A maker of flat-glass machinery wants a laser glass drilling machine for shops that make shower doors, switch panels and table tops. These shops lose sheets to chipped edges under diamond drills and spend time changing drill sizes. One person loads a sheet, calls up a pattern and takes the sheet off with its holes finished. The work is one or two shifts a day among glass dust, in a laser room whose door contact must be able to stop the machine. Any safety stop must cut power to laser and drives, and only a deliberate act may restore it. Chiller and dust extractor stand beside the machine.

The maker has a general machine works for cutting, machining, forming, joining and finishing metal and plastic. It also has an electrical shop, and regional suppliers of castings, mouldings, extrusions, ground parts, optics and electronics.

| Need | Target or limit |
|---|---|
| Volume | 60 a year |
| Largest sheet | 1200 x 900 x 30 mm, 800 N |
| Drilling area | 1200 x 900 mm |
| Hole diameter | up to 40 mm |
| Positioning | within 0.03 mm a metre |
| Speed | 600 mm/s between holes, 1200 mm/s at the spot |
| Laser | 80 W pulsed, 1064 nm, water-cooled, 5.5 kg |
| Floor space, with operator's screen and keyboard | 2.4 m wide, 2.3 m deep |
| Height | 1.6 m |
| Doorway, screen and keyboard off | 2.0 m |
| Mass | 1100 kg |
| Sheet level | 700 to 950 mm above the floor |
| Waste held between emptyings | 75 litres |
| Electrical gear | kept from dust, toward IP54 |
| Supply | 220 V, 3 kW |
| Connections | air at 6 bar and water in 8 mm tube; extractor hose 76 mm; monitor VESA 100 |
| Parts and material | 45,000 euros a machine, no dedicated tooling |

# The design

**1. The sheet stays still**

A sheet of 1.2 x 0.9 x 0.03 m at 2500 kg/m³ weighs 81 kg. Moving it in both directions would sweep 2400 x 1800 mm and use the whole permitted width before any frame is added. So the bed is fixed and a gantry carries the optics over it. Travel is 1200 in X, 900 in Y and 100 in Z.

**2. Mirrors cut the ring, axes only position**

Tracing a 40 mm hole at 1200 mm/s takes v²/r = 1.2²/0.02 = 72 m/s². The gantry with its carriage is estimated at 154 kg, so that would need 11 kN. A two-mirror scan head draws the ring instead. With f = 100 and the beam turning twice the mirror angle, each mirror turns at 1200/200 = 6 rad/s. Its 15 degrees each way throw the spot about 52 mm to each side.

Z starts with the focus 5 mm below the sheet and lifts it through the glass. Debris then leaves downward, away from the uncut path, and the core drops.

**3. An open frame for falling cores**

A granite bed of 2000 x 1720 x 150 would weigh about 1.5 t and block the cores. A casting needs a pattern. I weld S235 hollow sections, 100 x 100 x 6, with 300 x 100 x 6 along both sides under the Y axis. After stress relief, both Y rail beds and the two pads for the sheet's rails are milled in one clamping, so the glass lies parallel to the head's travel.

The waste bin is a drawer on castors, 276 x 1156 x 278 inside, or 88 litres. Hopper slopes run from its roof to just under the bars. That height allows 38 degrees: cores slide, but fine dust has to be sucked off with a hand nozzle, since brushing would put it in the operator's lungs. The nozzle comes with the machine, on a branch with a shutter for the extractor's hose.

**4. Holding glass without marking it**

Four 40 x 30 aluminium bars with 7 mm acetal facings slide on two rails, so that none lies under a hole. For W = 199 N a bar over c = 900 of a span L = 1180, sag is W(8L³ - 4Lc² + c³)/384EI = 0.84 mm. If one bar took half the sheet it would be 1.7 mm, still inside the 5 mm by which the focus starts low.

Acetal stops locate two edges. A guided cylinder grips the front edge between rubber pads: 0.2 N/mm² x 236 mm² = 47 N.

One person can't lay down 81 kg by hand: heavy sheets need a vacuum lifter on a hoist, whose way past gantry and screen has to be worked out.

**5. Three like drives, with one different lead**

One central Y screw would cross the cores' path and let the gantry rack on rails 1600 apart. Each side therefore gets its own 25 mm ground screw and 750 W servo. X uses the same bracket, bearings, nut housing and motor, which saves programs and spares.

| Axis | Lead | Speed | Rated thrust | Peak thrust |
|---|---|---|---|---|
| Y, two screws | 25 | 1440 rpm | 1080 N | 3260 N |
| X | 50 | 720 rpm | 270 N | 810 N |
| Z | 5 | 1200 rpm | 1440 N | 4300 N |

The X screw spans 1528 between bearings, and the usual catalogue rule allows 15.1e7 x 21.4/1528² = 1384 rpm. Y's lead would ask 1440 rpm of it, so X gets a lead of 50. Y spans 1160 and may turn at 2401 rpm.

At 5 m/s², X moves an effective 53 kg against about 100 N of drag: 365 N, within peak. Y needs about 1.4 kN. Z holds 9 kg with payload, 88 N x 5/2π = 0.07 N m, against a 1.3 N m brake.

At full speed X carries ½ x 53 x 0.6² = 9.5 J into 30 J of buffers. Y carries about 40 J into 60 J, but drives that still push add 3260 N x 0.014 m = 46 J, so Y's buffers must grow to take 86 J.

**6. A beam stiff enough for the carriage**

The beam is a 75 x 150 x 6 tube with a 15 mm rail bed. The tube alone sags FL³/48EI = 412 x 1670³/(48 x 210,000 x 6.8e6) = 0.028 mm under the carriage at mid-span. Everything low on the gantry clears a 30 mm sheet by at least 3.9.

**7. The laser rides along**

A source on the frame would flex its delivery fibre in two drag chains. On the carriage it costs 5.5 kg and the fibre stays still. The beam leaves its optics forward; two fold mirrors send it down through a bellows that follows Z, then left into the scan head. The mirrors tip and tilt on O-rings. Pins locate the plates between saddle and head, so they return to their places after service.

**8. Dust, power and stopping**

A sheet-metal tunnel separates the drawer from the side bays. The right bay holds the switchgear behind sealed doors, and a filtered fan blows inward. 3000 W at 220 V is 13.6 A, behind a 16 A breaker.

The stop button, key switch and room contact open both channels of a safety relay. It drops two series contactors, the drives' safe torque off, the laser interlock and the Z brake's supply. Only a reset button restores them. Pressed at the machine, it would leave the operator beside an open 80 W beam and a gantry that pushes with 3260 N. So reset and start sit in a box outside the laser room's door, at a window that stops 1064 nm and shows the whole room. The box has a stop button too, its two contacts in series with the room contact's, so that nobody has to open the door on a live beam to stop it. The controller takes a start from nowhere else. The machine's front keeps the stop button and two red ones, for laser off and stop. The box comes with the machine and shares the interlock socket's eight contacts: four serve the relay's two channels, two reset and two start.

Both drag chains bend at R 75. Cables lie outside the shelf at 81.5, eight times the thickest cable's 10 mm; hoses lie inside.

**Making, at 60 a year**

- Frame and beam: sawn stock and laser-cut plate, welded; precision faces milled afterwards.
- Panels, covers, hopper: mostly 2 mm sheet, laser-cut and folded at an inner radius of 2, without press tools.
- Brackets, saddle, optics blocks: 6061 milled from block, anodised. Pocket corners are rounded for the cutter.
- Spacers, stops, collars: turned.
- Bought: rails, C3 ball screws, bearings, servos, drives, laser, scan head, lens, chains, bellows, computer.

**Assembly and service**

1. Weld, relieve, mill and paint the frame; set it on trestles.
2. Fit switchgear, computer, bed rails and bars.
3. Screw down the Y rails; lower in each drive, built aside.
4. Build the gantry, lower it onto its feet, shim the left cheek, then screw and pin it.
5. Add the carriage, Z axis, scan head, laser and mirrors.
6. Run cables and hoses; hang doors and panels; fit feet, console and drawer.
7. Prove stops and limits, align mirrors, calibrate the field.

The beam's end plate comes off to release the X servo. The doors open to the switchgear.

**Check**

| Target | Verdict |
|---|---|
| 60 a year | Met in method: no dedicated tooling. The works' hours for five a month have to be worked out |
| One or two shifts in glass dust | Life not shown: work it out for screws and guides with their preload, and test the bellows |
| Sheet, 800 N | Carried; sag 0.84 to 1.7 mm. Loading by one person is missed for heavy sheets until the lifter's way is worked out |
| Area 1200 x 900 | Missed by 40 x 20 mm at the clamp and 10 mm along the right edge, over its bar. With the largest sheet, the last 44 mm at the left are left to the mirrors; their slanting cut there is to be tested. If it fails, the scan head must sit 44 mm further left on the carriage than the model below still has it, since X's travel overruns the right edge by as much. Question to the buyer: may the clamp's patch and the right strip stay undrilled? |
| Holes to 40 mm | Met in mirror throw; cut quality to be tested |
| 0.03 mm a metre | Not shown: 2.6 K of warming lengthens a steel screw by that much. Work out its warming, add scales or a correction to suit, then test |
| 600 and 1200 mm/s | Met by calculation |
| Laser | Met: 80 W pulsed, 1064 nm, water-cooled, 5.5 kg |
| Floor space | Met: about 2.16 x 2.05 m |
| Height | Met: 1.41 m, or 1.53 m with the screen at its highest |
| Doorway | Met: 1.80 m deep, on castors |
| Mass | Met by estimate: 950 kg |
| Sheet level | Met: 824 mm |
| Waste | Met: 88 litres |
| IP54 | To be tested |
| 220 V, 3 kW | Open: ratings add up to 3.84 kW, though moves and drilling alternate. The cycle's load has to be worked out, and acceleration cut if it passes 3 kW |
| Connections | Met: 8 mm unions, 76 mm spigot, VESA 100 |
| Stop and restart | Provided; to be tested |
| Cost | Not costed: parts and material must be added up against 45,000 euros before release; the welded frame, folded sheet and shared drives serve it |

Weak spots still open:

- The air regulator leaves the clamp 26 mm of travel and stops the first bar at x -256. The largest sheet then overhangs it by 323 mm. The regulator has to move out of their way.
- On a 30 mm sheet the clamp's finger stands about 3 mm above the air nozzle's tip at the bottom of Z, so the controller must be made to lift the head past it.
- Fine dust stays on the slopes until the hand nozzle takes it; trials must show how often.
- The fibre's fixed loop of R 65 and the X nut's rating need their suppliers' confirmation.

The model below still lacks the lifter, and can't be released without it. The box with reset, start and stop hangs on the room's wall and the hand nozzle on the extractor, so neither is drawn.

design.py (build123d, millimetres) builds the pieces and their assembly, and ends with product, the parts list, where each made piece names the folder of its shop programs. Its other words: bodies: what moves as one, the first standing still; joins: how the copies of a body hold; joints: a tree, each at 0 in the pose drawn; loose: taken away before the rest moves; stops: copies that meet at the end of a range; couples: gears, screws, belts and cables; cables: drawn only; order: each copy with the way it comes from, and how far; show: about six seconds of the product at work; slings: cloth or cord fast to two bodies; carries: the load of its use; yearly: how many are made in a year; spec: the ratings, loads, sizes and flows of such a product; drives: what moves each axis; tools: tool points with their payload; tolerances: datums, sizes and fits that matter, by piece. Part 1 of 6:

FILE: design.py
"""Laser glass drilling machine: a fixed bed under an XYZ gantry that carries the laser and a two-mirror scan head."""

import functools
import math
from collections import defaultdict
from typing import NamedTuple

from build123d import *


X, Y, Z = Vector(1, 0, 0), Vector(0, 1, 0), Vector(0, 0, 1)
ORIGIN, HERE = (0, 0, 0), Location()
SIDES = (-1, 1)
CUT = Mode.SUBTRACT
piece = functools.cache

# ISO metric coarse threads, and the holes and heads of their screws
PITCH = {3: 0.5, 4: 0.7, 5: 0.8, 6: 1, 8: 1.25, 16: 2}
TAP_DRILL = {3: 2.5, 4: 3.3, 5: 4.2, 6: 5, 8: 6.8, 16: 14}
CLEARANCE = {3: 3.4, 4: 4.5, 5: 5.5, 6: 6.6, 8: 9}
COUNTERBORE = {3: 6.5, 4: 7.8, 5: 9.5, 6: 11, 8: 14.5}
CAP_HEAD = {3: (5.5, 2.5), 4: (7, 3), 5: (8.5, 4), 6: (10, 5), 8: (13, 6)}  # diameter, key
BUTTON_HEAD = {4: (7.6, 2.2, 2.5), 5: (9.5, 2.75, 3), 6: (10.5, 3.3, 4)}  # diameter, height, key
CLINCH_NUT = {3: (4.2, 6.3, 1.5), 4: (5.4, 7.9, 2)}  # self-clinching nuts: hole, body, its height
LEAD_IN, BARB = 0.5, 0.4  # chamfer on seats and spigots; catch on snap-in parts
DIAMOND_PINS = {4: ("Small diamond pin", 8, 8), 6: ("Diamond pin", 6, 10)}  # name, shank, head


def point(place, at):
    return (place * Pos(*at)).position


def heading(place, way):
    return point(place, way) - place.position


class Screws(NamedTuple):
    """Like screws or dowels. Their points lie on the face where the thread begins; they go in along way."""

    d: int
    length: int
    grip: float
    points: list
    way: Vector
    sunk: float = 0
    kind: str = "Cap screw"
    lock: bool = False  # pre-coated with thread lock

    def moved(self, *places):
        return self._replace(points=[point(place, p) for place in places for p in self.points], way=heading(places[0], self.way))

    def within(self, place):
        return self.moved(place.inverse())

    def back(self, distance):
        return [Vector(p) - self.way * distance for p in self.points]


class Guide(NamedTuple):
    """A profile rail and its block, to the makers' common sizes."""

    width: float
    height: float
    waist: float
    pitch: int
    screw: tuple  # thread, length
    hole: tuple  # hole, counterbore, its depth
    top: float  # of the block
    gap: float  # under the block
    block: tuple  # length, steel length, width
    taps: tuple  # pitch along, pitch across, depth

    def rail_screws(self, length):
        count = int((length - self.width) // self.pitch) + 1
        return Screws(*self.screw, self.height - self.hole[2], [((k - (count - 1) / 2) * self.pitch, 0, 0) for k in range(count)], -Z)

    def block_screws(self, length, thickness):
        grip = length - self.taps[2] + 1
        return Screws(self.screw[0], length, grip, [(a * self.taps[0] / 2, b * self.taps[1] / 2, self.top) for a in SIDES for b in SIDES], -Z, thickness - grip)


def grid(xs, ys, zs):
    return [(x, y, z) for x in xs for y in ys for z in zs]


def small_dowels(points, way, sunk=0):
    """They are driven in through the near piece, once its screws are in."""
    return Screws(4, 16, 8, points, way, sunk, "Small dowel")


def both(size):
    return -size, size


def about(middle, size):
    return middle - size / 2, middle + size / 2


GUIDE_20 = Guide(20, 17.5, 14.6, 60, (5, 16), (6, 9.5, 8.5), 30, 4.6, (77.5, 50.5, 44), (36, 32, 6))
GUIDE_15 = Guide(15, 15, 11, 60, (4, 16), (4.5, 7.5, 5.3), 28, 4.3, (61.4, 39.4, 34), (26, 26, 5))
GUIDE_MINI = Guide(15, 10, 12.6, 40, (3, 10), (3.5, 6, 4.5), 16, 4, (42.1, 26.7, 32), (20, 25, 4))

# ---------------------------------------------------------------- Sizes: cabinet

WIDTH, DEPTH = 2000, 1720
SKIRT, DECK, RIM_TOP = 107, 735, 868  # lower edge of the panels, their upper edge, top of the rim
PANEL_PLAY = 3  # between the frame and the panels' lower flanges, for the weldment's bow and the paint
SHEET = 2  # panels, rims and covers; the inner bend radius is the same
BEND = 2 * SHEET  # what a bend takes of a face
EDGE_BREAK, HAND_HOLE = 0.3, 50  # cut edges of pieces that are too large to tumble are brushed, also in holes that a hand gets into
INSET, SEAM = 20, 0.5  # from the skin to the frame; between two panels
FLANGE, RIM_LIP, SCREW_LINE = 55, 24, 42
RIM_GAP, RIM_RETURN, SILL = 657, 65, 30  # half the opening between the front rims, their inner ends, the ledge between them
SIDE_HALF = DEPTH / 2 - INSET - SEAM
FRONT, REAR = HERE, Pos(0, DEPTH, 0) * Rot(0, 0, 180)
RIGHT, LEFT = (Pos(s * WIDTH / 2, DEPTH / 2, 0) * Rot(0, 0, s * 90) for s in (1, -1))

TUBE, WALL, CORNER, WIDE_TUBE = 100, 6, 12, 300  # frame of hollow sections
FRAME_LOW, FRAME_TOP = SKIRT + SHEET + PANEL_PLAY, DECK - SHEET
LOW_Z, TOP_Z, MID_Z = FRAME_LOW + TUBE / 2, FRAME_TOP - TUBE / 2, (FRAME_LOW + FRAME_TOP) / 2
FRAME_X = WIDTH / 2 - INSET
LEG_X, TUNNEL_X, BED_X = FRAME_X - TUBE / 2, 210, FRAME_X - WIDE_TUBE
FRONT_Y, MID_Y, CROSS_Y, REAR_Y = INSET + TUBE / 2, DEPTH / 2, 1230, DEPTH - INSET - TUBE / 2
LEG_LENGTH, FLOOR_Z = FRAME_TOP - FRAME_LOW - 2 * TUBE, FRAME_LOW + TUBE
TOP_TUBES = {s: Pos(s * (BED_X + WIDE_TUBE / 2), MID_Y, TOP_Z) for s in SIDES}
SIDE_TUBES = [Pos(s * LEG_X, MID_Y, LOW_Z) * Rot(0, 0, 90 - s * 90) for s in (1, -1)]
TUNNEL_TUBES = [Pos(s * TUNNEL_X, MID_Y - TUBE / 2, LOW_Z) for s in (1, -1)]
FRONT_LOW_TUBES = [Pos(s * (LEG_X + TUNNEL_X) / 2, FRONT_Y, LOW_Z) for s in (1, -1)]
REAR_LOW_TUBE = Pos(0, REAR_Y, LOW_Z)
FRONT_TUBE, CROSS_TUBE, REAR_TUBE = (Pos(0, y, TOP_Z) for y in (FRONT_Y, CROSS_Y, REAR_Y))
VENT = 6.6  # lets the air out of a tube that welding closes

FOOT_IN, FOOT_PLATE, FOOT_THREAD, FOOT_NUT, FOOT_PAD = 45, 15, 16, (24, 14.8), (80, 5)
FOOT_X, PLATE_Z = WIDTH / 2 - FOOT_IN, FRAME_LOW - FOOT_PLATE
CORNER_FEET = [(FOOT_X, FOOT_IN), (-FOOT_X, FOOT_IN), (FOOT_X, DEPTH - FOOT_IN), (-FOOT_X, DEPTH - FOOT_IN)]
MIDDLE_FEET = [(TUNNEL_X, FOOT_IN), (FOOT_X, MID_Y), (TUNNEL_X, DEPTH - FOOT_IN), (-FOOT_X, MID_Y)]
CORNER_PLATES = [Pos(*at, PLATE_Z + FOOT_PLATE / 2) * Rot(*turn) for at, turn in zip(CORNER_FEET, [ORIGIN, (0, 180, 0), (180, 0, 0), (0, 0, 180)])]
MIDDLE_PLATES = [Pos(*at, PLATE_Z + FOOT_PLATE / 2) * Rot(0, 0, 90 * k) for k, at in enumerate(MIDDLE_FEET)]
CORNER_PLATE, MIDDLE_PLATE = 240, 80  # their lengths along the skin
CASTOR_HEIGHT, CASTOR_IN = 88, 150
CASTORS = [Pos(s * LEG_X, y, PLATE_Z) * Rot(0, 0, 90 - s * 90) for y in (CASTOR_IN, DEPTH - CASTOR_IN) for s in (1, -1)]
CASTOR_SCREWS = Screws(8, 16, 4, grid(both(31), both(38), [0]), Z)


def top_screws(*places):
    return Screws(6, 12, 2 * SHEET, grid(places, [SCREW_LINE], [FRAME_TOP]), -Z)


FRONT_TOP_SCREWS = top_screws(*(s * x for s in SIDES for x in (697, 746, 835, 930)))  # a driver passes between the buttons
REAR_TOP_SCREWS, SIDE_TOP_SCREWS = top_screws(*range(-900, 901, 300)), top_screws(*both(160), *both(480), *both(750))
SHOULDER, SHOULDER_NECK, SHOULDER_HEAD = (8, 10), (4.58, 2.6), (13, 5.5, 4)  # ISO 7379; a panel's lower flange floats on these screws
END_LOW_SCREWS = Screws(6, 11, 0, grid((-760, -380, 380, 760), [SCREW_LINE], [FRAME_LOW]), Z, SHOULDER[1], "Shoulder screw")
SIDE_LOW_SCREWS = END_LOW_SCREWS._replace(points=grid((-480, -160, 160, 480), [SCREW_LINE], [FRAME_LOW]))
TOP_SCREWS = [FRONT_TOP_SCREWS, REAR_TOP_SCREWS.moved(REAR), SIDE_TOP_SCREWS.moved(RIGHT, LEFT)]
LOW_SCREWS = [END_LOW_SCREWS.moved(FRONT, REAR), SIDE_LOW_SCREWS.moved(RIGHT, LEFT)]

# Doors: each has its origin on its hinge line, x outward, y toward its latch
DOORWAY, DOOR_HEIGHT, DOOR_GAP = (50, 760), 485, 2.5
HINGE_DEEP, HINGE_IN, HINGE_Z, DOOR_SWING = 8, 10, 150, 100
DOOR_EDGES = (3 - HINGE_IN, DOORWAY[1] - DOORWAY[0] - HINGE_IN - DOOR_GAP)
DOORS = [Pos(WIDTH / 2 - HINGE_DEEP, MID_Y + s * (DOORWAY[1] - HINGE_IN), MID_Z) * Rot(90 + s * 90, 0, 0) for s in SIDES]
HINGES = [Pos(0, 0, z) for z in both(HINGE_Z)]  # concealed pin hinges
LATCH = Pos(HINGE_DEEP, 657, 0) * Rot(0, 90, 0)  # z points out of the door
JAMB, JAMB_EDGE, DOOR_SILL = (30, 20), 3, (10, 20)  # flat bars that stand out from the frame as the gasket's seat
SEAT_X, SEAT_Y = FRAME_X + DOOR_SILL[0], (FRONT_Y + TUBE / 2, MID_Y - TUBE / 2)
JAMBS = [Pos(SEAT_X - JAMB[0] / 2, y, MID_Z) for front in (SEAT_Y[0] + JAMB[1] / 2, SEAT_Y[1] - JAMB[1] / 2) for y in (front, DEPTH - front)]
DOOR_SILLS = [Pos(SEAT_X - DOOR_SILL[0] / 2, y, z) for z in about(MID_Z, LEG_LENGTH + DOOR_SILL[1]) for y in (sum(SEAT_Y) / 2, DEPTH - sum(SEAT_Y) / 2)]
GASKET, GASKET_Y, GASKET_HALF = (10, 11), (13, 693.5), 228  # a hollow seal, 11 high in a gap of 8
LATCH_THREAD, LATCH_REACH, LATCH_LUG = 16, WIDTH / 2 - SEAT_X + JAMB[0], 3  # its tongue turns in behind the jamb

# Debris drawer and hopper
DRAWER = Pos(0, 25, CASTOR_HEIGHT)
DRAWER_HALF, DRAWER_LENGTH, DRAWER_HEIGHT, DRAWER_FLANGE = 140, 1160, 280, 12
DRAWER_MAGNET, MAGNET_X, DRAWER_STOP = (22, 6), 90, (8, 40)  # the drawer shuts against two rubber-faced magnets on a welded bar
DRAWER_STOP_AT = Pos(0, DRAWER.position.Y + DRAWER_LENGTH + DRAWER_MAGNET[1], LOW_Z)
MAGNET_STUDS = Screws(4, 6.5, 0, grid(both(MAGNET_X), [0], [0]), Y)
OPENING_HALF, OPENING_TOP = 155, 385
DRAWER_CASTORS = [Pos(x, y, 0) * Rot(0, 0, 180) for x in both(105) for y in (55, DRAWER_LENGTH - 65)]
DRAWER_CASTOR_SCREWS = Screws(4, 8, 2.5, grid(both(23), both(23), [0]), Z, kind="Button screw")
HANDLE = Pos(0, 0, 238)
HANDLE_SCREWS = Screws(4, 8, 2, grid(both(30), [0], both(9)), Y, kind="Button screw")
HOPPER = Pos(0, (FRONT_Y + CROSS_Y) / 2, 0)
HOPPER_HALF, OUTLET, HOPPER_EDGE = (CROSS_Y - FRONT_Y - TUBE) / 2 - SHEET, 124, 602
HOPPER_KNEE, HOPPER_TOP = (395, 770), 782  # slopes of 38 degrees, from the drawer's roof to just under the bars
HOPPER_END = (655, 725)  # lower and upper edge of its ends, where they lie on the frame
DUCT_D, DUCT_Z, DUCT_Y = 76, 520, (CROSS_Y - TUBE / 2, DEPTH + 20)  # spigot for the dust extractor
BAY_FLOORS = [Pos(0, MID_Y, FLOOR_Z), Pos(0, MID_Y, FLOOR_Z) * Rot(0, 0, 180)]
TUNNEL_HALF, TUNNEL_ROOF = TUNNEL_X - TUBE / 2, OPENING_TOP - SHEET  # the drawer's tunnel keeps glass dust out of the bays
DECK_AT, DECK_SIZE = Pos(0, 1445, FRAME_TOP), (2 * BED_X, 366)
CABLE_ENTRY, CABLE_ENTRIES = (104, 190), [Pos(x, 37, SHEET) for x in both(623)]

# Button plate: x along the front, z out of the plate
BUTTON_PLATE = Pos(820, SHEET, 802) * Rot(90, 0, 0)
BUTTON_WINDOW, BUTTON_HOLE = (280, 66), 22.3
STOP_X, BUTTON_X, USB_AT = -98, [-51, 37], [(120, y, 0) for y in both(12)]
BUTTON_STUDS = Screws(4, 10, SHEET, grid(both(110), both(42), [0]), -Z, kind="Stud")

# Rear panel fittings: z points out of the panel
MAIN_SWITCH, MAINS_GLAND, INTERLOCK, FAN, OUTLET_FILTER = (Pos(x, 0, z) * Rot(90, 0, 0) for x, z in ((-600, 540), (-600, 300), (-780, 520), (-780, 320), (-420, 500)))
BULKHEADS = [Pos(x, 0, 320) * Rot(90, 0, 0) for x in (500, 560, 620)]  # air, water in, water out
KEY_SWITCH = Pos(-850, 0, 520) * Rot(90, 0, 0)
GLAND_THREAD, BULKHEAD_THREAD, SOCKET_THREAD, FAN_HOLE = 20, 14, 16, 114
FAN_SCREWS = Screws(4, 16, 6 + SHEET, grid(both(52.5), both(52.5), [-SHEET]), -Z)
FILTER_SCREWS = Screws(4, 12, 6, grid(both(52.5), both(52.5), [0]), -Z)

# ---------------------------------------------------------------- Sizes: bed

BED_RAIL_LENGTH, BED_RAIL_X, BED_RAIL_Y = 1240, 25, (50, CROSS_Y)
BED_PAD, PAD_SPARE = (1250, 25, 7), 3  # welded on, and milled in one clamping with the Y rails' beds
BED_PADS, BED_Z = [Pos(BED_RAIL_X, y, FRAME_TOP) for y in BED_RAIL_Y], FRAME_TOP + BED_PAD[2]
BED_RAILS = [pad * Pos(0, 0, BED_PAD[2]) for pad in BED_PADS]
BED_RAIL_SCREWS, STOP_SLEEVE = GUIDE_15.rail_screws(BED_RAIL_LENGTH), (7, 10)  # the first screw stands on a sleeve, as an end stop
END_STOP_SCREW = BED_RAIL_SCREWS._replace(length=25, grip=BED_RAIL_SCREWS.grip + STOP_SLEEVE[1], points=BED_RAIL_SCREWS.points[:1])
BAR_X, CLAMP_X = (-230, 123, 423, 611), -320
BAR_FOOT, BAR, FACING = (86, 50, 19), (40, 30), 7
BAR_Z = GUIDE_15.top + BAR_FOOT[2]  # above the rail's seat
BAR_SPAN, GLASS_LEVEL = BED_RAIL_Y[1] - BED_RAIL_Y[0], BAR_Z + BAR[1] + FACING
GLASS_Z, GLASS_EDGE = BED_Z + GLASS_LEVEL, 145  # the sheet's front edge lies so far behind the front rail, where the lens's travel begins
BAR_FOOT_SCREWS = GUIDE_15.block_screws(16, BAR_FOOT[2])
BAR_SCREWS = Screws(5, 40, BAR[1], grid([0], both(12), [BAR_Z]), -Z)
BAR_ENDS = [HERE, Pos(0, BAR_SPAN, 0)]
FACING_SCREWS = Screws(4, 12, 2.5, grid([0], [70 + 260 * k for k in range(5)], [BAR_Z + BAR[1]]), -Z, FACING - 2.5, lock=True)
EDGE_STOP = (20, 10)
EDGE_STOP_SCREWS = Screws(5, 20, FACING + 4.5, [(0, 0, BAR_Z + BAR[1])], -Z, 5.5)
STOP_STATIONS = [Pos(0, GLASS_EDGE - EDGE_STOP[0] / 2 + 130 * k, 0) for k in range(8)]
EDGE_STOPS = {BAR_X[bar]: STOP_STATIONS[k] for bar, k in ((0, 0), (2, 0), (3, 2))}  # two in front of the sheet, one at its right
THUMB_SCREW = Pos(-37, -GUIDE_15.width / 2, 12) * Rot(90, 0, 0)  # its tip bears on the rail
GLASS = (1000, 600, 5)
CLAMP_PAD, CLAMP_OPENING, CLAMP_STROKE = (30, 12, 2), 34, 35  # the jaw takes a sheet of 30, and grips its front edge
CLAMP_PAD_Y = GLASS_EDGE + 1 + CLAMP_PAD[1] / 2
ANVIL_FLOOR, ANVIL_BOSS = 8, (125, 165)
ANVIL_SCREWS = BAR_SCREWS._replace(length=16, grip=ANVIL_FLOOR)
CLAMP_BODY, CLAMP_YOKE, CLAMP_BORE, CLAMP_ROD, CLAMP_GUIDES = (83, 36, 72), (81, 30, 10), 20, 10, 27
CLAMP_CYLINDER, YOKE_TOP = Pos(0, 60, BAR_Z + ANVIL_FLOOR), 53 + 2 * CLAMP_STROKE
FINGER, FINGER_KNEE = (30, 5), 81  # cranked, so that only its flat end lies under the head's way
CYLINDER_SCREWS = Screws(5, 16, ANVIL_FLOOR, grid(both(12), both(9), [0]), Z)
FINGER_SCREWS = Screws(5, 12, FINGER[1], grid(both(7.5), [-4], [YOKE_TOP]), -Z)
VALVE_STAND, VALVE_BOX = (140, 40, 50), (140, 80, 78)
VALVE_AT, REGULATOR_AT = Pos(-530, 88, FRAME_TOP), Pos(-410, 92, FRAME_TOP)
VALVE_SCREWS = Screws(5, 12, 4, grid(both(45), [0], [VALVE_STAND[2]]), -Z)
REGULATOR_SCREWS = Screws(5, 12, 4, grid(both(33), [0], [0]), -Z)
CONDUIT_WALL, STAND_WALL = (2, 4), (4, 6)  # wall, corner
CONDUIT, CONDUIT_AT, BUTTON_WAY, CABLE_HOLE = (40, 40, 160), (772, 140), (835, 120), 25
AIR_WAY = (-640, 82)  # the hoses come up through the front tube here, outside the beam's field

# ---------------------------------------------------------------- Sizes: ball screw drive of X and Y
# Its origin is the screw's shoulder; x runs along the screw, z away from the bed.

SCREW_D, JOURNAL, DRIVE_END = 25, (20, 53, 17), (17, 25)  # journal: diameter, length, threaded length
X_LEAD, Y_LEAD = 50, 25  # the long X screw turns slowly, under its whirling speed; both nuts have one body and flange
TAKE_UP = 2  # of thread under the spacer, so that the lock nut always clamps the bearings
BEARING = (20, 42, 12)
AXIS_HEIGHT, BED_THICK = 42, 15
DATUM, BED_SPARE = 3, 2  # height of the shoulder that a rail is set against; stock above it, for the weldment's bow
BRACKET_LENGTH, CAP, TAIL = 116, (56, 8), 33
CAP_GAP = 0.6  # the bearings stand proud by more than their widths stray, so that the cap clamps them
BRACKET_FACE = Pos(-CAP_GAP, 0, 0)
NUT, NUT_FLANGE, NUT_HOUSING = (47, 57), (74, 12, 56), (70, 68, 56)
SERVO, SERVO_SHAFT = (80, 118, 70, 90), (19, 35)  # flange, length, pilot, bolt circle
COUPLING, LOCK_NUT = (40, 46), (32, 10)
SLIDE_LOW, SLIDE_THICK = GUIDE_20.top - AXIS_HEIGHT, 54  # the foot or saddle that rides on the blocks
BRACKET_SCREWS = Screws(6, 45, 36, grid((-48, -86), both(33.5), [-AXIS_HEIGHT]), -Z, 48)
BRACKET_DOWELS = Screws(6, 16, 8, grid([-67], both(33.5), [-AXIS_HEIGHT]), -Z, 76, "Dowel")
TAIL_SCREWS = Screws(8, 45, 36, grid([18], both(33.5), [-AXIS_HEIGHT]), -Z, 48)
TAIL_DOWELS = BRACKET_DOWELS._replace(points=grid([26], both(23.5), [-AXIS_HEIGHT]))
CAP_SCREWS = Screws(4, 12, 3.5, grid([0], both(21), both(21)), -X, 4.5)
SERVO_SCREWS = Screws(5, 20, 8, grid([-BRACKET_LENGTH], *[both(SERVO[3] / math.sqrt(8))] * 2), X)
NUT_SCREWS = Screws(6, 25, NUT_FLANGE[1], grid([-NUT_HOUSING[0] / 2], both(26), both(15)), X)
HOUSING_SCREWS = Screws(6, 20, 7.5, grid(both(11), both(26), [NUT_HOUSING[2] / 2]), -Z, 6.5)
BLOCK_SCREWS = GUIDE_20.block_screws(40, SLIDE_THICK)
BUFFER, BUFFER_STUDS = (25, 20), Screws(6, 6, 0, grid([0], both(29), [29]), -X)  # met 7 past the range; they give 14 before metal meets
CAP_FACE = Pos(CAP[1], 0, 0)
SENSOR = (28, 12, 12)
SENSOR_SCREW = Screws(3, 12, 7, [ORIGIN], -Z, 5)
TURNED_ROUND = Rot(0, 0, 180)


def coupling_place(coupling, shaft, bracket_length, slit):
    """The motor's shaft ends 1 short of the coupling's middle."""
    return Plane((shaft[1] - bracket_length + 1 + coupling[1] / 2, 0, 0), x_dir=slit, z_dir=-X).location


def hub_screws(coupling):
    """Across the slits of a coupling's two hubs."""
    outside, length = coupling
    d, screw_length = (4, 16) if outside > 30 else (3, 10)
    return Screws(d, screw_length, 0.13 * outside + 0.5, grid([0.36 * outside], [-0.5], (0.15 * length, 0.85 * length)), -Y, outside / 2)


COUPLING_AT = coupling_place(COUPLING, SERVO_SHAFT, BRACKET_LENGTH, -Y)
SENSOR_PAST = 2  # a sensor trips so far past the end of the range; toward the motor it sees the nut's flange first
SENSOR_REACH = {-1: NUT_HOUSING[0] / 2 + NUT_FLANGE[1] + SENSOR_PAST, 1: NUT_HOUSING[0] / 2 + SENSOR_PAST}

# Y axis
Y_RANGE, Y_SCREW_X, Y_RAIL_X, Y_THREAD, Y_RAIL_LENGTH = (-50, 850), 735, 800, 1142, 1180
Y_BED_Z = FRAME_TOP + BED_THICK
Y_AXIS_Z, Y_SHOULDER, Y_BED, GANTRY_Y = Y_BED_Z + AXIS_HEIGHT, 1480, ((686, 826), (235, 1605)), 505
Y_DRIVES = {s: Pos(s * Y_SCREW_X, Y_SHOULDER, Y_AXIS_Z) * Rot(0, 0, -90) for s in SIDES}
Y_RAILS = {s: Pos(s * Y_RAIL_X, GANTRY_Y + sum(Y_RANGE) / 2, Y_BED_Z) * Rot(0, 0, 90) for s in SIDES}
Y_BEDS = {s: Pos(s * sum(Y_BED[0]) / 2, sum(Y_BED[1]) / 2, FRAME_TOP) for s in SIDES}
Y_SENSORS = [Pos(Y_SHOULDER - GANTRY_Y - end + way * SENSOR_REACH[way], 0, -AXIS_HEIGHT) for end, way in zip(Y_RANGE, (1, -1))]
CHEEK_X, CHEEK = 835, 15  # inner faces of the gantry's cheeks, their thickness
REBATE, SHIM = 4, 1  # each cheek stands on its foot by a milled rebate; the left one is deeper by a shim, fitted at assembly
FOOT_HALF, FOOT_INNER, FOOT_OUTER = 90, -42, Y_SCREW_X - CHEEK_X - REBATE
GANTRY_FEET = {s: Pos(s * Y_SCREW_X, GANTRY_Y, Y_AXIS_Z) * Rot(0, 0, s * 90) for s in SIDES}  # x along the screw, -y outward
FOOT_BLOCKS = [Pos(x, Y_SCREW_X - Y_RAIL_X, -AXIS_HEIGHT) for x in both(62)]
CHEEK_SCREWS = Screws(8, 25, CHEEK - REBATE, grid(both(62), [FOOT_OUTER], (1, 28)), Y)
CHEEK_DOWELS = Screws(6, 16, 8, grid(both(22), [FOOT_OUTER], [15]), Y, kind="Dowel")
Y_FOLDS, X_FOLDS, PLEAT, CLOTH, TAB = 52, 60, 11, 1.2, 20  # bellows
Y_DATUM, Y_BELLOWS_START, Y_SKIRT_X = 6, 103, 830  # width of the rail's shoulder; the folds begin beyond the blocks, and pass inside the cheeks
HOOD_Y, HOOD_LENGTH, HOOD_TOP = (200, 1625), 70, 837
HOODS = {s: [Pos(s * Y_SCREW_X, y, FRAME_TOP) * Rot(0, 0, 90 - s * 90) for y in HOOD_Y] for s in SIDES}
HOOD_SCREWS = Screws(5, 10, SHEET, grid([117], both(20), [0]), -Z, kind="Button screw")

# Drag chains: the origin is the centre of the loop, which points to +x
CHAIN_WIDTH, CHAIN_HEIGHT, CHAIN_SIDE, CHAIN_END, CHAIN_PIN = 66, 30, 1.5, (36, 13), (11, 0.8)
CHAIN_RADIUS, CHAIN_PITCH = 75, 45  # the thickest cables bend to 8 diameters
CHAIN_LOOP = [(CHAIN_RADIUS * math.sin(math.radians(a)), -CHAIN_RADIUS * math.cos(math.radians(a))) for a in range(0, 181, 36)]  # the pins of its five links
Y_CHAIN_RUNS, X_CHAIN_RUNS = (495, 360), (495, 315)  # fixed, moving
CHAIN_END_SCREWS = Screws(4, 16, 8.5, grid([6], both(18), [CHAIN_END[1]]), Z, 4.5, lock=True)


def chain_anchor(runs):
    return Screws(4, 8, SHEET, grid([12 - runs[0]], both(18), [-CHAIN_RADIUS - CHAIN_HEIGHT / 2]), -Z, kind="Button screw", lock=True)


def chain_end(runs):
    return Pos(CHAIN_END[0] / 2 - runs[1], 0, CHAIN_RADIUS + CHAIN_HEIGHT / 2)


Y_CHAIN_ANCHOR, X_CHAIN_ANCHOR = chain_anchor(Y_CHAIN_RUNS), chain_anchor(X_CHAIN_RUNS)

# ---------------------------------------------------------------- Sizes: gantry
# Its origin is on the X rails' seat, at the height of the X screw.

GANTRY = Pos(0, 500, 939)
BEAM_X, BEAM_DEEP, BEAM_HALF, BEAM_FRONT, END_PLATE = (-951, CHEEK_X), 75, 75, -100, 12
BEAM_BACK = BED_THICK + BEAM_DEEP
BEAM_SPAN, BEAM_MIDDLE = (BEAM_X[0] + END_PLATE, BEAM_X[1]), BED_THICK + BEAM_DEEP / 2  # the tube, without its welded cap
BEAM = Pos(sum(BEAM_SPAN) / 2, BEAM_MIDDLE, 0)
END_PLATE_SCREWS = Screws(6, 20, END_PLATE, grid([BEAM_X[0]], about(BEAM_MIDDLE, 40), both(50)), X, kind="Button screw", lock=True)
X_RANGE, CARRIAGE_X = (-760, 440), 200
X_SHOULDER, X_THREAD, X_RAIL_LENGTH, X_RAIL_Z, X_BED = -715, 1510, 1495, 50, ((-840, 828), (-63, 62))
X_DRIVE = Pos(X_SHOULDER, -AXIS_HEIGHT, 0) * Rot(90, 0, 0)
X_RAILS = [Pos(CARRIAGE_X + sum(X_RANGE) / 2, 0, z) * Rot(90, 0, 0) for z in both(X_RAIL_Z)]
X_SENSORS = [Pos(CARRIAGE_X - X_SHOULDER + end + way * SENSOR_REACH[way], 0, -AXIS_HEIGHT) for end, way in zip(X_RANGE, (-1, 1))]
STRIPS = [Pos(sum(BEAM_X) / 2, 0, 0) * Rot(0, turn, 0) for turn in (0, 180)]
STRIP_LIP, STRIP_CLAMP = 64, (44, 20, 5)
GUIDE_Y, GUIDE_EDGE, GUIDE_LENGTH = (-2 * AXIS_HEIGHT - 0.5, -70), 62, 1760  # an angle in each strip: the bellows run between it and the lip
STRIP_SCREWS = Screws(5, 16, SHEET + STRIP_CLAMP[2], grid((-822, -632, -212, 212, 632, 822), [32], [BEAM_HALF]), -Z, lock=True)
LOW_STRIP_SCREWS = STRIP_SCREWS._replace(length=10, grip=SHEET, kind="Button screw")
MOTOR_COVER_X, X_BELLOWS_HALF = -841, BEAM_HALF - 0.5
MOTOR_COVER_SCREWS = Screws(4, 16, END_PLATE, grid([BEAM_X[0]], [-72], both(55)), X)
MAST, MAST_LENGTH, MAST_FLAT = Pos(BEAM_X[0] - END_PLATE / 2, -34, BEAM_HALF + SHEET), 146, 2
MAST_BAR, MAST_STUDS = (13, 114), (25, 40)  # across flats, length; the studs at its foot and head
MAST_THREAD, MAST_SADDLE = Screws(8, 12.5, 0, [ORIGIN], -Z), (42, 24, 15, 122)  # saddle: inner radius, depth, thickness, arc
MOTOR_CABLE_AT, SENSOR_CABLE_AT, SENSOR_HOLE = (-920, BED_THICK, 45), (230, BED_THICK, 14), 12
X_CHAIN = Pos(525, BEAM_BACK + 43, 56)
X_TRAY_X, X_TRAY_Z = (-560, 830), 56 - CHAIN_RADIUS - CHAIN_HEIGHT / 2 - SHEET
Y_CHAIN_X, Y_LOOP_Y = -641, 235  # its lower run lies in a trough, and its loop behind the front tube
Y_CHAIN = Pos(Y_CHAIN_X, Y_LOOP_Y, GANTRY.position.Z - BEAM_HALF - CHAIN_END[1] - CHAIN_HEIGHT / 2 - CHAIN_RADIUS) * Rot(0, 0, -90)
Y_CHAIN_END, TROUGH_Z = Y_CHAIN * chain_end(Y_CHAIN_RUNS), Y_CHAIN.position.Z - CHAIN_RADIUS - CHAIN_HEIGHT / 2 - SHEET
JUNCTION_BOX, JUNCTION_AT = (220, 44, 35), Pos(378, 66, BEAM_HALF)
JUNCTION_SCREWS = Screws(4, 8, SHEET, grid(both(118), [0], [0]), -Z, kind="Button screw", lock=True)

# ---------------------------------------------------------------- Sizes: X carriage
# Its origin is on the front of the carriage plate, in the plane of the Z screw, at the height of the X screw.

CARRIAGE = GANTRY * Pos(CARRIAGE_X, -120, 0)
PLATE_THICK, PLATE_HALF, PLATE_LOW, WING_X, WING_Z, SHELF_Z = 16, 82, -77, 238, 149, 266
SADDLE = Pos(0, 120 - AXIS_HEIGHT, 0) * Rot(90, 0, 0)  # on the X screw
SADDLE_X, SADDLE_HALF, SADDLE_STEP, RIB, RIB_Y = (-120, 128), 72, 4, (100, 10, 20), 55
SADDLE_BLOCKS = [Pos(x, y, -AXIS_HEIGHT) for x in both(95) for y in both(X_RAIL_Z)]
RIB_SCREWS = Screws(5, 25, 10.5, grid((-42, -18, 18, 42), [PLATE_THICK], both(RIB_Y)), Y, 5.5)
RIB_DOWELS = small_dowels(grid([0], [PLATE_THICK], both(RIB_Y)), Y, 8)
WINDOW_PLATE, WINDOWS, WINDOW_Z = (12, 214), ((41, 87), (117, 172)), (31, 104)
SHELF = ((64, 361), (-63, 398), 15)
WINDOW_PLATES = [Pos(x, PLATE_THICK, WING_Z) for x in (WING_X - WINDOW_PLATE[0] / 2, SHELF[0][0] + WINDOW_PLATE[0] / 2)]
WINDOW_SCREWS = Screws(5, 25, 10.5, grid([0], [0], [12 + 31 * k for k in range(4)]), Y, 5.5)
SHELF_SCREWS = Screws(5, 20, 9.5, grid([0], (102, 194), [SHELF_Z - WING_Z]), -Z, 5.5)
SHELF_FRONT_SCREWS = SHELF_SCREWS._replace(points=grid((100, 190), [PLATE_THICK / 2], [SHELF_Z]))
SHELF_DOWELS = small_dowels(grid((82, 215), [PLATE_THICK / 2], [SHELF_Z]), -Z, 7)
SHELF_TOP, COVER_Z = SHELF_Z + SHELF[2], (269, 361)
COVER_SCREWS = [Screws(4, 8, SHEET, grid([x], (front, 170, 375), [SHELF_Z + 9]), way, kind="Button screw", lock=True) for x, front, way in zip(SHELF[0], (40, -40), (X, -X))]
SHELF_SLOT = ((235, 340), (335, 375))  # for cables and hoses
HANGER_SCREWS = Screws(4, 8, SHEET, grid([-WINDOW_PLATE[0] / 2], [196], (45, 80)), X, kind="Button screw", lock=True)
X_CHAIN_END = CARRIAGE.inverse() * GANTRY * X_CHAIN * chain_end(X_CHAIN_RUNS)

# Beam path: forward from the output head, down through the beam bellows, left into the scan head
FOLD_X, FOLD_Y, UPPER_FOLD_Z, LOWER_FOLD_Z = 128, -119, 324, 64
UPPER_FOLD, LOWER_FOLD = Pos(FOLD_X, FOLD_Y, UPPER_FOLD_Z), Pos(FOLD_X, FOLD_Y, LOWER_FOLD_Z)
UPPER_HOUSING, LOWER_HOUSING = ((-42, 33), (-36, 54), (-30, 56)), ((-69, 37), (-38, 38), (-48, 36))
EAR, PORT, BEAM_HOLE, MOUNT_REACH, MOUNT_FLANGE = (15, 11), 30, 18, 44, (52, 4)
UPPER_SCREWS = Screws(5, 20, EAR[1], grid((-49.5, 40.5), [UPPER_HOUSING[1][1]], (-19, 14)), Y)
LOWER_SCREWS = Screws(5, 20, EAR[1], grid([LOWER_HOUSING[0][0]], both(45.5), (-38, 26)), -X)
UPPER_DOWELS = small_dowels(grid((-49.5, 40.5), [UPPER_HOUSING[1][1]], [-2]), Y, 3)
LOWER_DOWELS = small_dowels(grid([LOWER_HOUSING[0][0]], both(45.5), [-2]), -X, 3)
MOUNT_RING, MOUNT_GAP, MOUNT_CIRCLE = (PORT, 2), 1.5, 21  # a mirror's flange floats on an O-ring: three screws pull and three push, to tip and tilt it
MOUNT_SEAT = MOUNT_REACH - MOUNT_GAP
MOUNT_POINTS = [(MOUNT_CIRCLE * math.sin(math.radians(a)), -MOUNT_CIRCLE * math.cos(math.radians(a)), MOUNT_SEAT) for a in range(0, 360, 60)]
MOUNT_SCREWS = Screws(4, 12, MOUNT_FLANGE[1] + MOUNT_GAP, MOUNT_POINTS[::2], -Z)
TILT_SCREWS = Screws(4, 6, 6, MOUNT_POINTS[1::2], -Z, kind="Set screw")
LOWER_MOUNT = Rot(0, 0, 90) * Rot(0, 180, 0)
COLLAR, CUFF, COLLAR_BORE, SPIGOT, GLUE_PLAY = (44, 10), (30, 12), 22, 8, 0.06  # a collar's flange and its neck for the bellows' cuff
BEAM_BELLOWS, BEAM_FOLDS, HOSE_CLIP = (25, 40), 12, (9, 0.8)  # bore and outside of its folds; a clip's band
BEAM_BELLOWS_AT = LOWER_FOLD * Pos(0, 0, LOWER_HOUSING[2][1] + COLLAR[1])
BEAM_BELLOWS_LENGTH = UPPER_FOLD_Z + UPPER_HOUSING[2][0] - COLLAR[1] - BEAM_BELLOWS_AT.position.Z
BULKHEAD = ((-58, 49), 20, 26)  # width, thickness, height above the beam
BULKHEAD_AT = UPPER_FOLD * Pos(0, UPPER_HOUSING[1][1], 0)
BEAM_HEIGHT = UPPER_FOLD_Z - SHELF_TOP
BULKHEAD_SCREWS = Screws(5, 25, SHELF[2], grid(both(30), [11], [-BEAM_HEIGHT]), Z)
BULKHEAD_DOWELS = small_dowels(grid((-48, 40), [11], [-BEAM_HEIGHT]), Z, 7)
OUTPUT_HEAD, EXPANDER = (34, 170), (28, 70)
DUST_RING, DUST_GAP = (32, 6), 4  # filter foam between expander and bulkhead: the bellows breathe through it
OUTPUT_AT = BULKHEAD_AT * Pos(0, BULKHEAD[1] + DUST_GAP + EXPANDER[1], 0)
CRADLE, CRADLES = (60, 20), [OUTPUT_AT * Pos(0, y, 0) for y in (35, 135)]
CRADLE_SCREWS = Screws(5, 25, SHELF[2], grid(both(23), [0], [-BEAM_HEIGHT]), Z)
CRADLE_CAP_SCREWS = Screws(5, 25, 15, grid(both(23), [0], [-0.5]), -Z, 8.5)
LASER, LASER_AT = (160, 330, 70), Pos(272, 125, SHELF_TOP)
LASER_SCREWS = Screws(5, 16, 6, grid(both(65), both(LASER[1] / 2 + 7), [0]), -Z)

# Z module
Z_RANGE, Z_SCREW_Y = (0, 100), -40
Z_CHANNEL, Z_CHANNEL_Z = (98, 58, 6), (-44, 337)
Z_SEAT, Z_RAIL_X, Z_RAIL_LENGTH = -Z_CHANNEL[2], 25, 220
Z_SCREW_D, Z_LEAD, Z_THREAD, Z_JOURNAL, Z_DRIVE_END = 16, 5, 259, (12, 36, 16), (10, 15)
Z_BEARING, Z_TAIL_BEARING, Z_COUPLING, Z_LOCK_NUT = (12, 28, 8), (10, 26, 8), (30, 30), (22, 8)
Z_NUT, Z_NUT_FLANGE = (28, 50), (48, 10, 40)
Z_SERVO, Z_SERVO_SHAFT = (60, 107, 50, 70), (14, 30)
Z_SHOULDER, Z_BLOCK_HALF, Z_COVER_Y, Z_STEP = 254, 31, -61, 293
Z_DRIVE = Pos(0, Z_SCREW_Y, Z_SHOULDER) * Location(Plane(ORIGIN, x_dir=-Z, z_dir=-Y))  # as the other drives: x along the screw, z away from the seat
Z_BRACKET_LENGTH, Z_AXIS_HEIGHT, Z_FRONT = Z_CHANNEL_Z[1] - Z_SHOULDER, Z_SEAT - Z_SCREW_Y, Z_SCREW_Y - Z_COVER_Y
Z_CAP, Z_TAIL = (42, 6), 37  # cap and tail support stop the slide 5 past its range
Z_COUPLING_AT, KEY_HOLE = coupling_place(Z_COUPLING, Z_SERVO_SHAFT, Z_BRACKET_LENGTH, Y), 6.5
Z_RAILS = [Pos(x, Z_SEAT, 140) * Location(Plane(ORIGIN, x_dir=-Z, z_dir=-Y)) for x in both(Z_RAIL_X)]
Z_CHANNEL_SCREWS = Screws(5, 16, Z_CHANNEL[2], grid([0], [0], (0, 80, 160, 235)), Y)
Z_CHANNEL_DOWELS = Screws(6, 16, 8, grid([0], [0], (40, 200)), Y, kind="Dowel")
Z_BRACKET_SCREWS = Screws(4, 40, 34.5, grid((-29, -45, -61), both(25), [-Z_AXIS_HEIGHT]), -Z, 30.5)
Z_TAIL_SCREWS = Screws(4, 40, 34.5, grid([7], both(24), [-Z_AXIS_HEIGHT]), -Z, 20.5)
Z_BRACKET_DOWELS, Z_TAIL_DOWELS = (Screws(6, 16, 16 - Z_CHANNEL[2], grid([x], both(24), [-Z_AXIS_HEIGHT]), -Z, kind="Dowel") for x in (-12, 22))
Z_DRIVE_DOWELS = [Z_BRACKET_DOWELS.moved(Z_DRIVE), Z_TAIL_DOWELS.moved(Z_DRIVE * Pos(Z_THREAD, 0, 0))]
Z_CAP_SCREWS = Screws(3, 10, 2.5, grid([0], both(15.5), both(15.5)), -X, 3.5)
Z_SERVO_SCREWS = Screws(4, 16, 7, grid([-Z_BRACKET_LENGTH], *[both(Z_SERVO[3] / math.sqrt(8))] * 2), X)
Z_COVER_SCREWS = Screws(4, 8, SHEET, grid((-10, Z_THREAD + Z_TAIL - 7), both(24), [Z_FRONT]), -Z, kind="Button screw", lock=True)
Z_SLIDE = Z_DRIVE * Pos(239, 0, 0)  # the face of the Z carriage on which the nut seats
Z_SLIDE_LENGTH, Z_SLIDE_HALF, Z_EAR, Z_SLIDE_LOW, Z_SLIDE_TOP = (128, 148), 42.5, (32, 26), GUIDE_MINI.top - Z_AXIS_HEIGHT, 19
Z_BLOCKS = [Pos(x, y, -Z_AXIS_HEIGHT) for x in (-107, -64) for y in both(Z_RAIL_X)]
Z_BLOCK_SCREWS = GUIDE_MINI.block_screws(30, Z_EAR[1] - Z_SLIDE_LOW)
Z_NUT_SCREWS = Screws(5, 20, Z_NUT_FLANGE[1], grid([0], both(13.4), both(13.4)), -X)
SLIDE_PLATE_Y, SLIDE_PLATE_Z = (-78, -66), (-54, 186)
SLIDE_PLATE_SCREWS = Screws(5, 16, 6.5, grid((-138, -107, -40, -12), both(37.3), [Z_EAR[1]]), -Z, 5.5)
SLIDE_PLATE_DOWELS = small_dowels([(-126, 37.3, Z_EAR[1]), (-26, -37.3, Z_EAR[1])], -Z, 4)
DOG_Z, DOG_HALF = 157, 8
Z_SENSORS = [Pos(-Z_CHANNEL[0] / 2, -50, DOG_Z + end + way * (DOG_HALF + 2)) * Location(Plane(ORIGIN, x_dir=-Y, z_dir=-X)) for end, way in zip(Z_RANGE, SIDES)]  # they trip 2 past the range

# Head: its origin is the middle of the first scan mirror
SCAN = Pos(5, FOLD_Y, LOWER_FOLD_Z)
SCAN_BOX, SCAN_SEAM = ((-56, 44), (-56, 40.5), (-22.4, 71.7)), 28.6
MIRROR_GAP, GALVO, SCAN_ANGLE, LENS_THREAD = 13.4, (22, 34), 15, 79
GALVOS = [Pos(0, 0, 12) * Rot(0, 0, 45), Pos(-17, -MIRROR_GAP, 0) * Rot(0, -90, 0) * Rot(0, 0, 45)]
LENS = Pos(0, -MIRROR_GAP, SCAN_BOX[2][0])
LENS_LENGTH, LENS_FRONT = 90, 47  # to the lip of its hood, to its last glass: at the foot of Z the focus is 5 under the sheet
ADAPTER = ((SCAN_BOX[0][1], SCAN_BOX[0][1] + 10), both(53), (-50, 50))
SCAN_SCREWS = Screws(5, 12, 4.5, grid([SCAN_BOX[0][1]], (-32, 22), (-7, 15)), -X, 5.5)  # the scan head's standard face: four M5 at 54 x 22
ADAPTER_SCREWS = Screws(5, 16, 4.5, grid([SCAN_BOX[0][1]], [47], (-23, 8, 42)), -X, 5.5)
SCAN_DOWELS = small_dowels(grid([SCAN_BOX[0][1]], (-32, 22), [4]), -X, 2)
ADAPTER_DOWELS = small_dowels(grid([SCAN_BOX[0][1]], [47], (-46, 18)), -X, 2)
NOZZLE_HOLDER = ((-70, SCAN_BOX[0][0]), (-56, -32), (-26, 80))
HOLDER_SCREWS = Screws(4, 16, 9.5, grid([SCAN_BOX[0][0]], [-44], (10, 22)), X, 4.5)
NOZZLE, NOZZLE_THREAD = Pos(-63, -44, NOZZLE_HOLDER[2][0]), 8
NOZZLE_BENDS, NOZZLE_PITCH = (0, 15, 30, 50, 65, 65, 55, 20), 14  # degrees from straight down, link by link
AIR_FITTING = Pos(-63, NOZZLE_HOLDER[1][1], -4) * Rot(-90, 0, 0)
GUARD, GUARD_NOTCH = ((-6, 130), (-102, SLIDE_PLATE_Y[1]), (-62, SLIDE_PLATE_Z[0])), 102  # the notch clears the scanned beam, and lets the lens out
GUARD_SCREWS = Screws(5, 16, 8, grid((42, 76, 110), [SLIDE_PLATE_Y[0]], [-41]), Y)
GUARD_PAD = (20, 18)
GUARD_PAD_SCREWS = Screws(5, 20, 12.5, [(4, -75, GUARD[2][0]), (114, -90, GUARD[2][0])], Z, 5.5, lock=True)
GUARD_TOP, GUARD_X = -29, (28, 120)

# ---------------------------------------------------------------- Sizes: console

POST_AT, POST, POST_LENGTH, POST_FOOT = Pos(900, 160, FRAME_TOP), 60, 455, (70, 110, 15)
POST_SCREWS = Screws(8, 25, 6, grid(both(15), both(15), [POST_FOOT[2]]), Z, 9)
POST_FOOT_SCREWS = Screws(6, 25, POST_FOOT[2], grid(both(22), both(43), [0]), -Z)
CONSOLE_YAW, SCREEN_TILT, TRAY_TILT = -27, 9.5, 7
CONSOLE = Pos(970, 63, 1060) * Rot(0, 0, CONSOLE_YAW)
ARM_AT, ARM_HEIGHT = POST_AT * Pos(POST / 2, 0, CONSOLE.position.Z - FRAME_TOP), 50
ARM_SCREWS = Screws(6, 20, 12, grid([0], both(15), both(14)), -X)
STRAP, STRAP_KNEES = (120, 5), ((0, 75), (0, -28), (-70, -97))  # the bent strap that carries monitor and tray
STRAP_SCREWS = Screws(5, 16, STRAP[1], grid(both(11), [STRAP[1]], both(11)), Y, kind="Button screw")
MONITOR = Pos(0, *STRAP_KNEES[0]) * Rot(-SCREEN_TILT, 0, 0) * Pos(0, 0, 131)
MONITOR_SIZE = (416, 45, 286)
MONITOR_SCREWS = Screws(4, 12, STRAP[1], grid(both(50), [0], both(50)), -Y)  # VESA 100
KEY_TRAY = Pos(0, *STRAP_KNEES[2]) * Rot(TRAY_TILT, 0, 0)
KEY_TRAY_SIZE, KEY_TRAY_THICK, KEYBOARD, KEY_PITCH = (490, (-198, -12), 14), 3, (365, 150), 19
KEYBOARD_AT, MOUSE_AT = Pos(-52, -116, KEY_TRAY_THICK), Pos(190, -120, KEY_TRAY_THICK)

# ---------------------------------------------------------------- Sizes: electrical bay

GEAR_X, GEAR_Y, GEAR_Z, GEAR_FLANGE = 700, (640, 1590), (220, 627), 16
GEAR_PLATE = Location(Plane((GEAR_X + SHEET, 0, 0), x_dir=Y, z_dir=X))  # on it, x and y are the machine's y and z
GEAR_BAR = (6, 30)  # the plate is screwed from the front to two welded bars
GEAR_BARS = [Pos(GEAR_X, sum(GEAR_Y) / 2, z) * Rot(turn, 0, 0) for z, turn in ((FLOOR_Z + SHEET, 0), (FRAME_TOP - TUBE, 180))]
GEAR_BAR_SCREWS = Screws(6, 12, SHEET, grid([0], (-415, 0, 415), [20]), -X)
GEAR_WINDOW = ((1400, 1560), (555, 595))
SERVO_DRIVE, CONTROLLER, LASER_SUPPLY, MAINS_FILTER = (50, 150, 150), (170, 110, 40), (125, 220, 50), (60, 90, 45)
SERVO_DRIVES = [Pos(950 + 65 * k, 515, 0) for k in range(4)]  # Y right, Y left, X, Z
CONTROLLER_AT, LASER_SUPPLY_AT, MAINS_FILTER_AT = Pos(1290, 500, 0), Pos(725, 440, 0), Pos(1540, 305, 0)
BOARD, BOARD_CORNER, BOARD_AT, STANDOFF = (120, 80, 1.6), 2, Pos(1480, 490, 0), 10

BOARD_PLUGS = {"Supply": (-42, -30), "Controller": (0, -30), "Brake": (42, -30), "X limits": (-42, 30), "Z limits": (-21, 30), "Valves": (21, 30), "Y limits": (42, 30)}
BOARD_SCREWS = Screws(3, 6, BOARD[2], grid(both(55), both(35), [STANDOFF]), -Z)
DIN_RAIL, DIN_AT = (560, 35, 7.5), Pos(1205, 305, 0)  # TH 35 rail to EN 60715
DIN_SCREWS = Screws(4, 8, 1, grid((-270, 0, 270), [0], [0]), -Z, kind="Button screw")
DIN_GEAR = {  # width, height, depth, places along the rail
    "Main breaker": (36, 85, 70, [235]),
    "Control breaker": (18, 85, 70, [200]),
    "Contactor": (45, 80, 85, [145, 90]),
    "Safety relay": (45, 100, 110, [25]),
    "Control supply": (40, 120, 110, [-40]),
    "Scanner supply": (55, 120, 110, [-100]),
    "Terminal row": (120, 50, 45, [-200]),
}
COMPUTER, COMPUTER_AT = (450, 430, 177), Pos(640, 395, FLOOR_Z + SHEET)  # 4U case
COMPUTER_SCREWS = Screws(4, 8, SHEET, grid((-40, 180), both(COMPUTER[1] / 2 + 12), [0]), -Z, kind="Button screw")
EARTH_TAG, TOOTHED_WASHER = 1, 0.5
EARTH_SCREW = Screws(4, 10, EARTH_TAG + TOOTHED_WASHER, [ORIGIN], -Z)
PLATE_EARTH = Pos(905, 305, 0)
BEAM_EARTH, CARRIAGE_EARTH = (Pos(*at) * Rot(-90, 0, 0) for at in ((-700, BEAM_BACK, 0), (-20, PLATE_THICK, 200)))
WELD_STUD = (4, 8, 5.5, 1)  # thread, length, flange, its thickness
WIRE_DUCT, WIRE_DUCT_AT = (650, 40, 50), Pos(1250, 398, 0)
WIRE_DUCT_SCREWS = Screws(4, 8, SHEET, grid(both(290), [0], [0]), -Z, kind="Button screw")


def earth_stud(frame, at, way):
    """Its tag points down."""
    way = heading(frame, way)
    return Plane(point(frame, at), x_dir=way.cross(Z), z_dir=way).location


DOOR_EARTHS = [earth_stud(door, (HINGE_DEEP - SHEET, 90, 40), -X) for door in DOORS]
LEG_EARTHS = [earth_stud(door, (-70, HINGE_IN, 0), Y) for door in DOORS]
FRAME_EARTH, PANEL_EARTH = earth_stud(HERE, (LEG_X, MID_Y + TUBE / 2, 290), Y), earth_stud(REAR, (-690, SHEET, 600), Y)


def gear_screws(size):
    return Screws(4, 8, SHEET, grid([0], both(size[1] / 2 + 6), [0]), -Z, kind="Button screw")


SCREWED_GEAR = [(SERVO_DRIVE, SERVO_DRIVES), (CONTROLLER, [CONTROLLER_AT]), (LASER_SUPPLY, [LASER_SUPPLY_AT]), (MAINS_FILTER, [MAINS_FILTER_AT])]


# ---------------------------------------------------------------- Features, each on the part that is being built


def prism(axis, outline, span, mode=Mode.ADD):
    """An outline extruded along x (points are y, z), y (x, z) or z (x, y). A third number rounds that corner."""
    low, high = sorted(span)
    plane = {"x": Plane.YZ.offset(low), "y": Plane.XZ.offset(-high), "z": Plane.XY.offset(low)}[axis]
    with BuildSketch(plane) as section:
        Polygon(*[p[:2] for p in outline], align=None)
        for u, v, radius in (p for p in outline if len(p) > 2 and p[2]):
            fillet(section.vertices().sort_by_distance((u, v, 0))[0], radius)
    extrude(section.sketch, amount=high - low, dir=plane.z_dir, mode=mode)


def rounded(axis, u, v, span, radius, mode=Mode.ADD):
    """A rectangle with round corners, extruded."""
    prism(axis, [(u[0], v[0], radius), (u[1], v[0], radius), (u[1], v[1], radius), (u[0], v[1], radius)], span, mode)


def block(x, y, z, mode=Mode.ADD):
    with Locations(tuple(sum(span) / 2 for span in (x, y, z))):
        Box(*(abs(span[1] - span[0]) for span in (x, y, z)), mode=mode)


def rods(d, points, way, length, mode=Mode.ADD):
    with Locations(*[Plane(Vector(p), z_dir=way).location for p in points]):
        Cylinder(d / 2, length, align=(Align.CENTER, Align.CENTER, Align.MIN), mode=mode)


def holes(d, points, way, depth):
    rods(d, points, way, depth, CUT)


def revolved(outline, at=ORIGIN, way=Z, mode=Mode.ADD):
    """An outline of (radius, height) turned about way."""
    frame = Plane(Vector(at), z_dir=way)
    with BuildSketch(Plane(frame.origin, x_dir=frame.x_dir, z_dir=-frame.y_dir)) as section:
        Polygon(*outline, align=None)
    revolve(section.sketch, Axis(frame.origin, way), mode=mode)


def seat(d, at, way, depth):
    """A bore with a lead-in chamfer."""
    revolved([(0, 0), (d / 2 + LEAD_IN, 0), (d / 2, LEAD_IN), (d / 2, depth), (0, depth)], at, way, CUT)


def hexagon(across, span, mode=Mode.ADD):
    prism("z", [(across / math.sqrt(3) * math.cos(k * math.pi / 3), across / math.sqrt(3) * math.sin(k * math.pi / 3)) for k in range(6)], span, mode)


def offset_line(path, distance):
    """The line that runs a distance to the left of path."""
    normals = [(Vector(*b) - Vector(*a)).normalized().rotate(Axis.Z, 90) for a, b in zip(path, path[1:])]
    pairs = zip([normals[0], *normals], [*normals, normals[-1]])
    return [tuple(Vector(*p) + (a + b) * (distance / (1 + a.dot(b))))[:2] for p, (a, b) in zip(path, pairs)]


def folded(axis, path, span, thickness=SHEET):
    """Sheet folded along path, with the metal on its left; the inner radius is one thickness."""
    turns = [0, *((b[0] - a[0]) * (c[1] - b[1]) - (b[1] - a[1]) * (c[0] - b[0]) for a, b, c in zip(path, path[1:], path[2:])), 0]
    right = [(*p, turn and thickness * (2 if turn > 0 else 1)) for p, turn in zip(path, turns)]
    left = [(*p, turn and thickness * (1 if turn > 0 else 2)) for p, turn in zip(offset_line(path, thickness), turns)]
    prism(axis, right + left[::-1], span)


def break_edges(sheet, size, thickness=SHEET):
    """Chamfers a sheet's outline and windows on both sides. Short arcs and small holes are drawn square"""
    if not size:
        return
    faces_at, wedges = defaultdict(list), []
    for face in sheet.faces():
        for edge in face.edges().filter_by(GeomType.LINE):
            faces_at[edge].append(face)
    for edge, faces in faces_at.items():
        start, end = edge @ 0, edge @ 1
        a, b = faces[0].normal_at(start) * size, faces[-1].normal_at(start) * size
        if abs(a.get_angle(b) - 90) < 1 and abs(edge.length - thickness) > 0.01:
            wedges.append(Solid.extrude(Face(Wire.make_polygon([start + a + b, start + a - 2 * b, start + b - 2 * a])), end - start))
    add(wedges, mode=CUT)
    if rims := sheet.edges().filter_by(GeomType.CIRCLE).filter_by(lambda rim: rim.is_closed and 2 * rim.radius > HAND_HOLE):
        chamfer(rims, size)


def break_ends(bar, size, axis):
    """Chamfers the outline of both sawn ends."""
    if size:
        faces = bar.faces().filter_by(axis).sort_by(axis)
        chamfer([*faces[0].outer_wire().edges(), *faces[-1].outer_wire().edges()], size)


def hollow_section(axis, width, height, length, wall=WALL, corner=CORNER):
    rounded(axis, about(0, width), about(0, height), about(0, length), corner)
    rounded(axis, about(0, width - 2 * wall), about(0, height - 2 * wall), about(0, length), corner - wall, CUT)


def clearance(*groups):
    """Clearance holes, counterbored where the heads are sunk."""
    for screws in groups:
        holes(CLEARANCE[screws.d], screws.points, -screws.way, screws.grip)
        if screws.sunk:
            holes(COUNTERBORE[screws.d], screws.back(screws.grip), -screws.way, screws.sunk)


def thread_depth(screws):
    return math.ceil(2 * (screws.length - screws.grip + 1.5 * PITCH[screws.d])) / 2


def tapped(*groups, through=0):
    """Tapped holes: through a wall, or blind with the drill two pitches deeper than the thread."""
    for screws in groups:
        holes(screws.d, screws.points, screws.way, through or thread_depth(screws))
        if not through:
            holes(TAP_DRILL[screws.d], screws.points, screws.way, thread_depth(screws) + 2 * PITCH[screws.d])


def clinched(*groups):
    """Holes for self-clinching nuts, which give sheet a full thread."""
    for screws in groups:
        holes(CLINCH_NUT[screws.d][0], screws.points, screws.way, SHEET)


def reamed(dowels, side=1, through=0):
    """H7 dowel holes, in the piece beyond the joint (side 1) or before it (-1)."""
    depth = 1 + (dowels.length - dowels.grip if side > 0 else dowels.grip)
    holes(dowels.d, dowels.points, dowels.way * side, through or depth)
    if not through:
        holes(dowels.d - 0.2, dowels.points, dowels.way * side, depth + 1)


def reamed_in_place(dowels):
    """Dowel holes in the foot of a tall block, with a way for the reamer to reach them at assembly."""
    reamed(dowels, -1, through=12)
    holes(9, dowels.back(12), -dowels.way, 2 * AXIS_HEIGHT)


# ---------------------------------------------------------------- Welded frame

FRAME_TAPS = [
    *TOP_SCREWS,
    *LOW_SCREWS,
    BED_RAIL_SCREWS.moved(*BED_PADS),
    HOOD_SCREWS.moved(*HOODS[1], *HOODS[-1]),
    POST_FOOT_SCREWS.moved(POST_AT),
    REGULATOR_SCREWS.moved(REGULATOR_AT),
]


def frame_tube(place, axis, length, width=TUBE):
    """A tube about its middle, with those of the frame's holes that fall on it."""
    with BuildPart() as tube:
        hollow_section(axis, width, TUBE, length)
        box = tube.part.bounding_box()

        def on_it(points):
            return [p for p in points if all(low - 0.1 < v < high + 0.1 for low, v, high in zip(box.min, p, box.max))]

        for screws in (screws.within(place) for screws in FRAME_TAPS):
            if on_it(screws.points):
                tapped(screws._replace(points=on_it(screws.points)), through=WALL)
        if studs := on_it([point(place.inverse(), (*at, FRAME_LOW)) for at in CORNER_FEET + MIDDLE_FEET]):
            holes(FOOT_THREAD + 2, studs, Z, WALL)
    return tube.part


@piece
def make_right_top_tube():
    with BuildPart() as tube:
        add(frame_tube(TOP_TUBES[1], "y", DEPTH - 2 * INSET, WIDE_TUBE))
        holes(CABLE_HOLE, [point(TOP_TUBES[1].inverse(), (*at, FRAME_TOP)) for at in (CONDUIT_AT, BUTTON_WAY)], -Z, TUBE)
    return tube.part


@piece
def make_left_top_tube():
    return frame_tube(TOP_TUBES[-1], "y", DEPTH - 2 * INSET, WIDE_TUBE)


@piece
def make_front_tube():
    with BuildPart() as tube:
        add(frame_tube(FRONT_TUBE, "x", 2 * BED_X))
        holes(CABLE_HOLE, [point(FRONT_TUBE.inverse(), (*AIR_WAY, FRAME_TOP))], -Z, TUBE)
    return tube.part


@piece
def make_cross_tube():
    return frame_tube(CROSS_TUBE, "x", 2 * BED_X)


@piece
def make_rear_tube():
    return frame_tube(REAR_TUBE, "x", 2 * BED_X)


@piece
def make_side_tube():
    return frame_tube(SIDE_TUBES[0], "y", DEPTH - 2 * INSET)
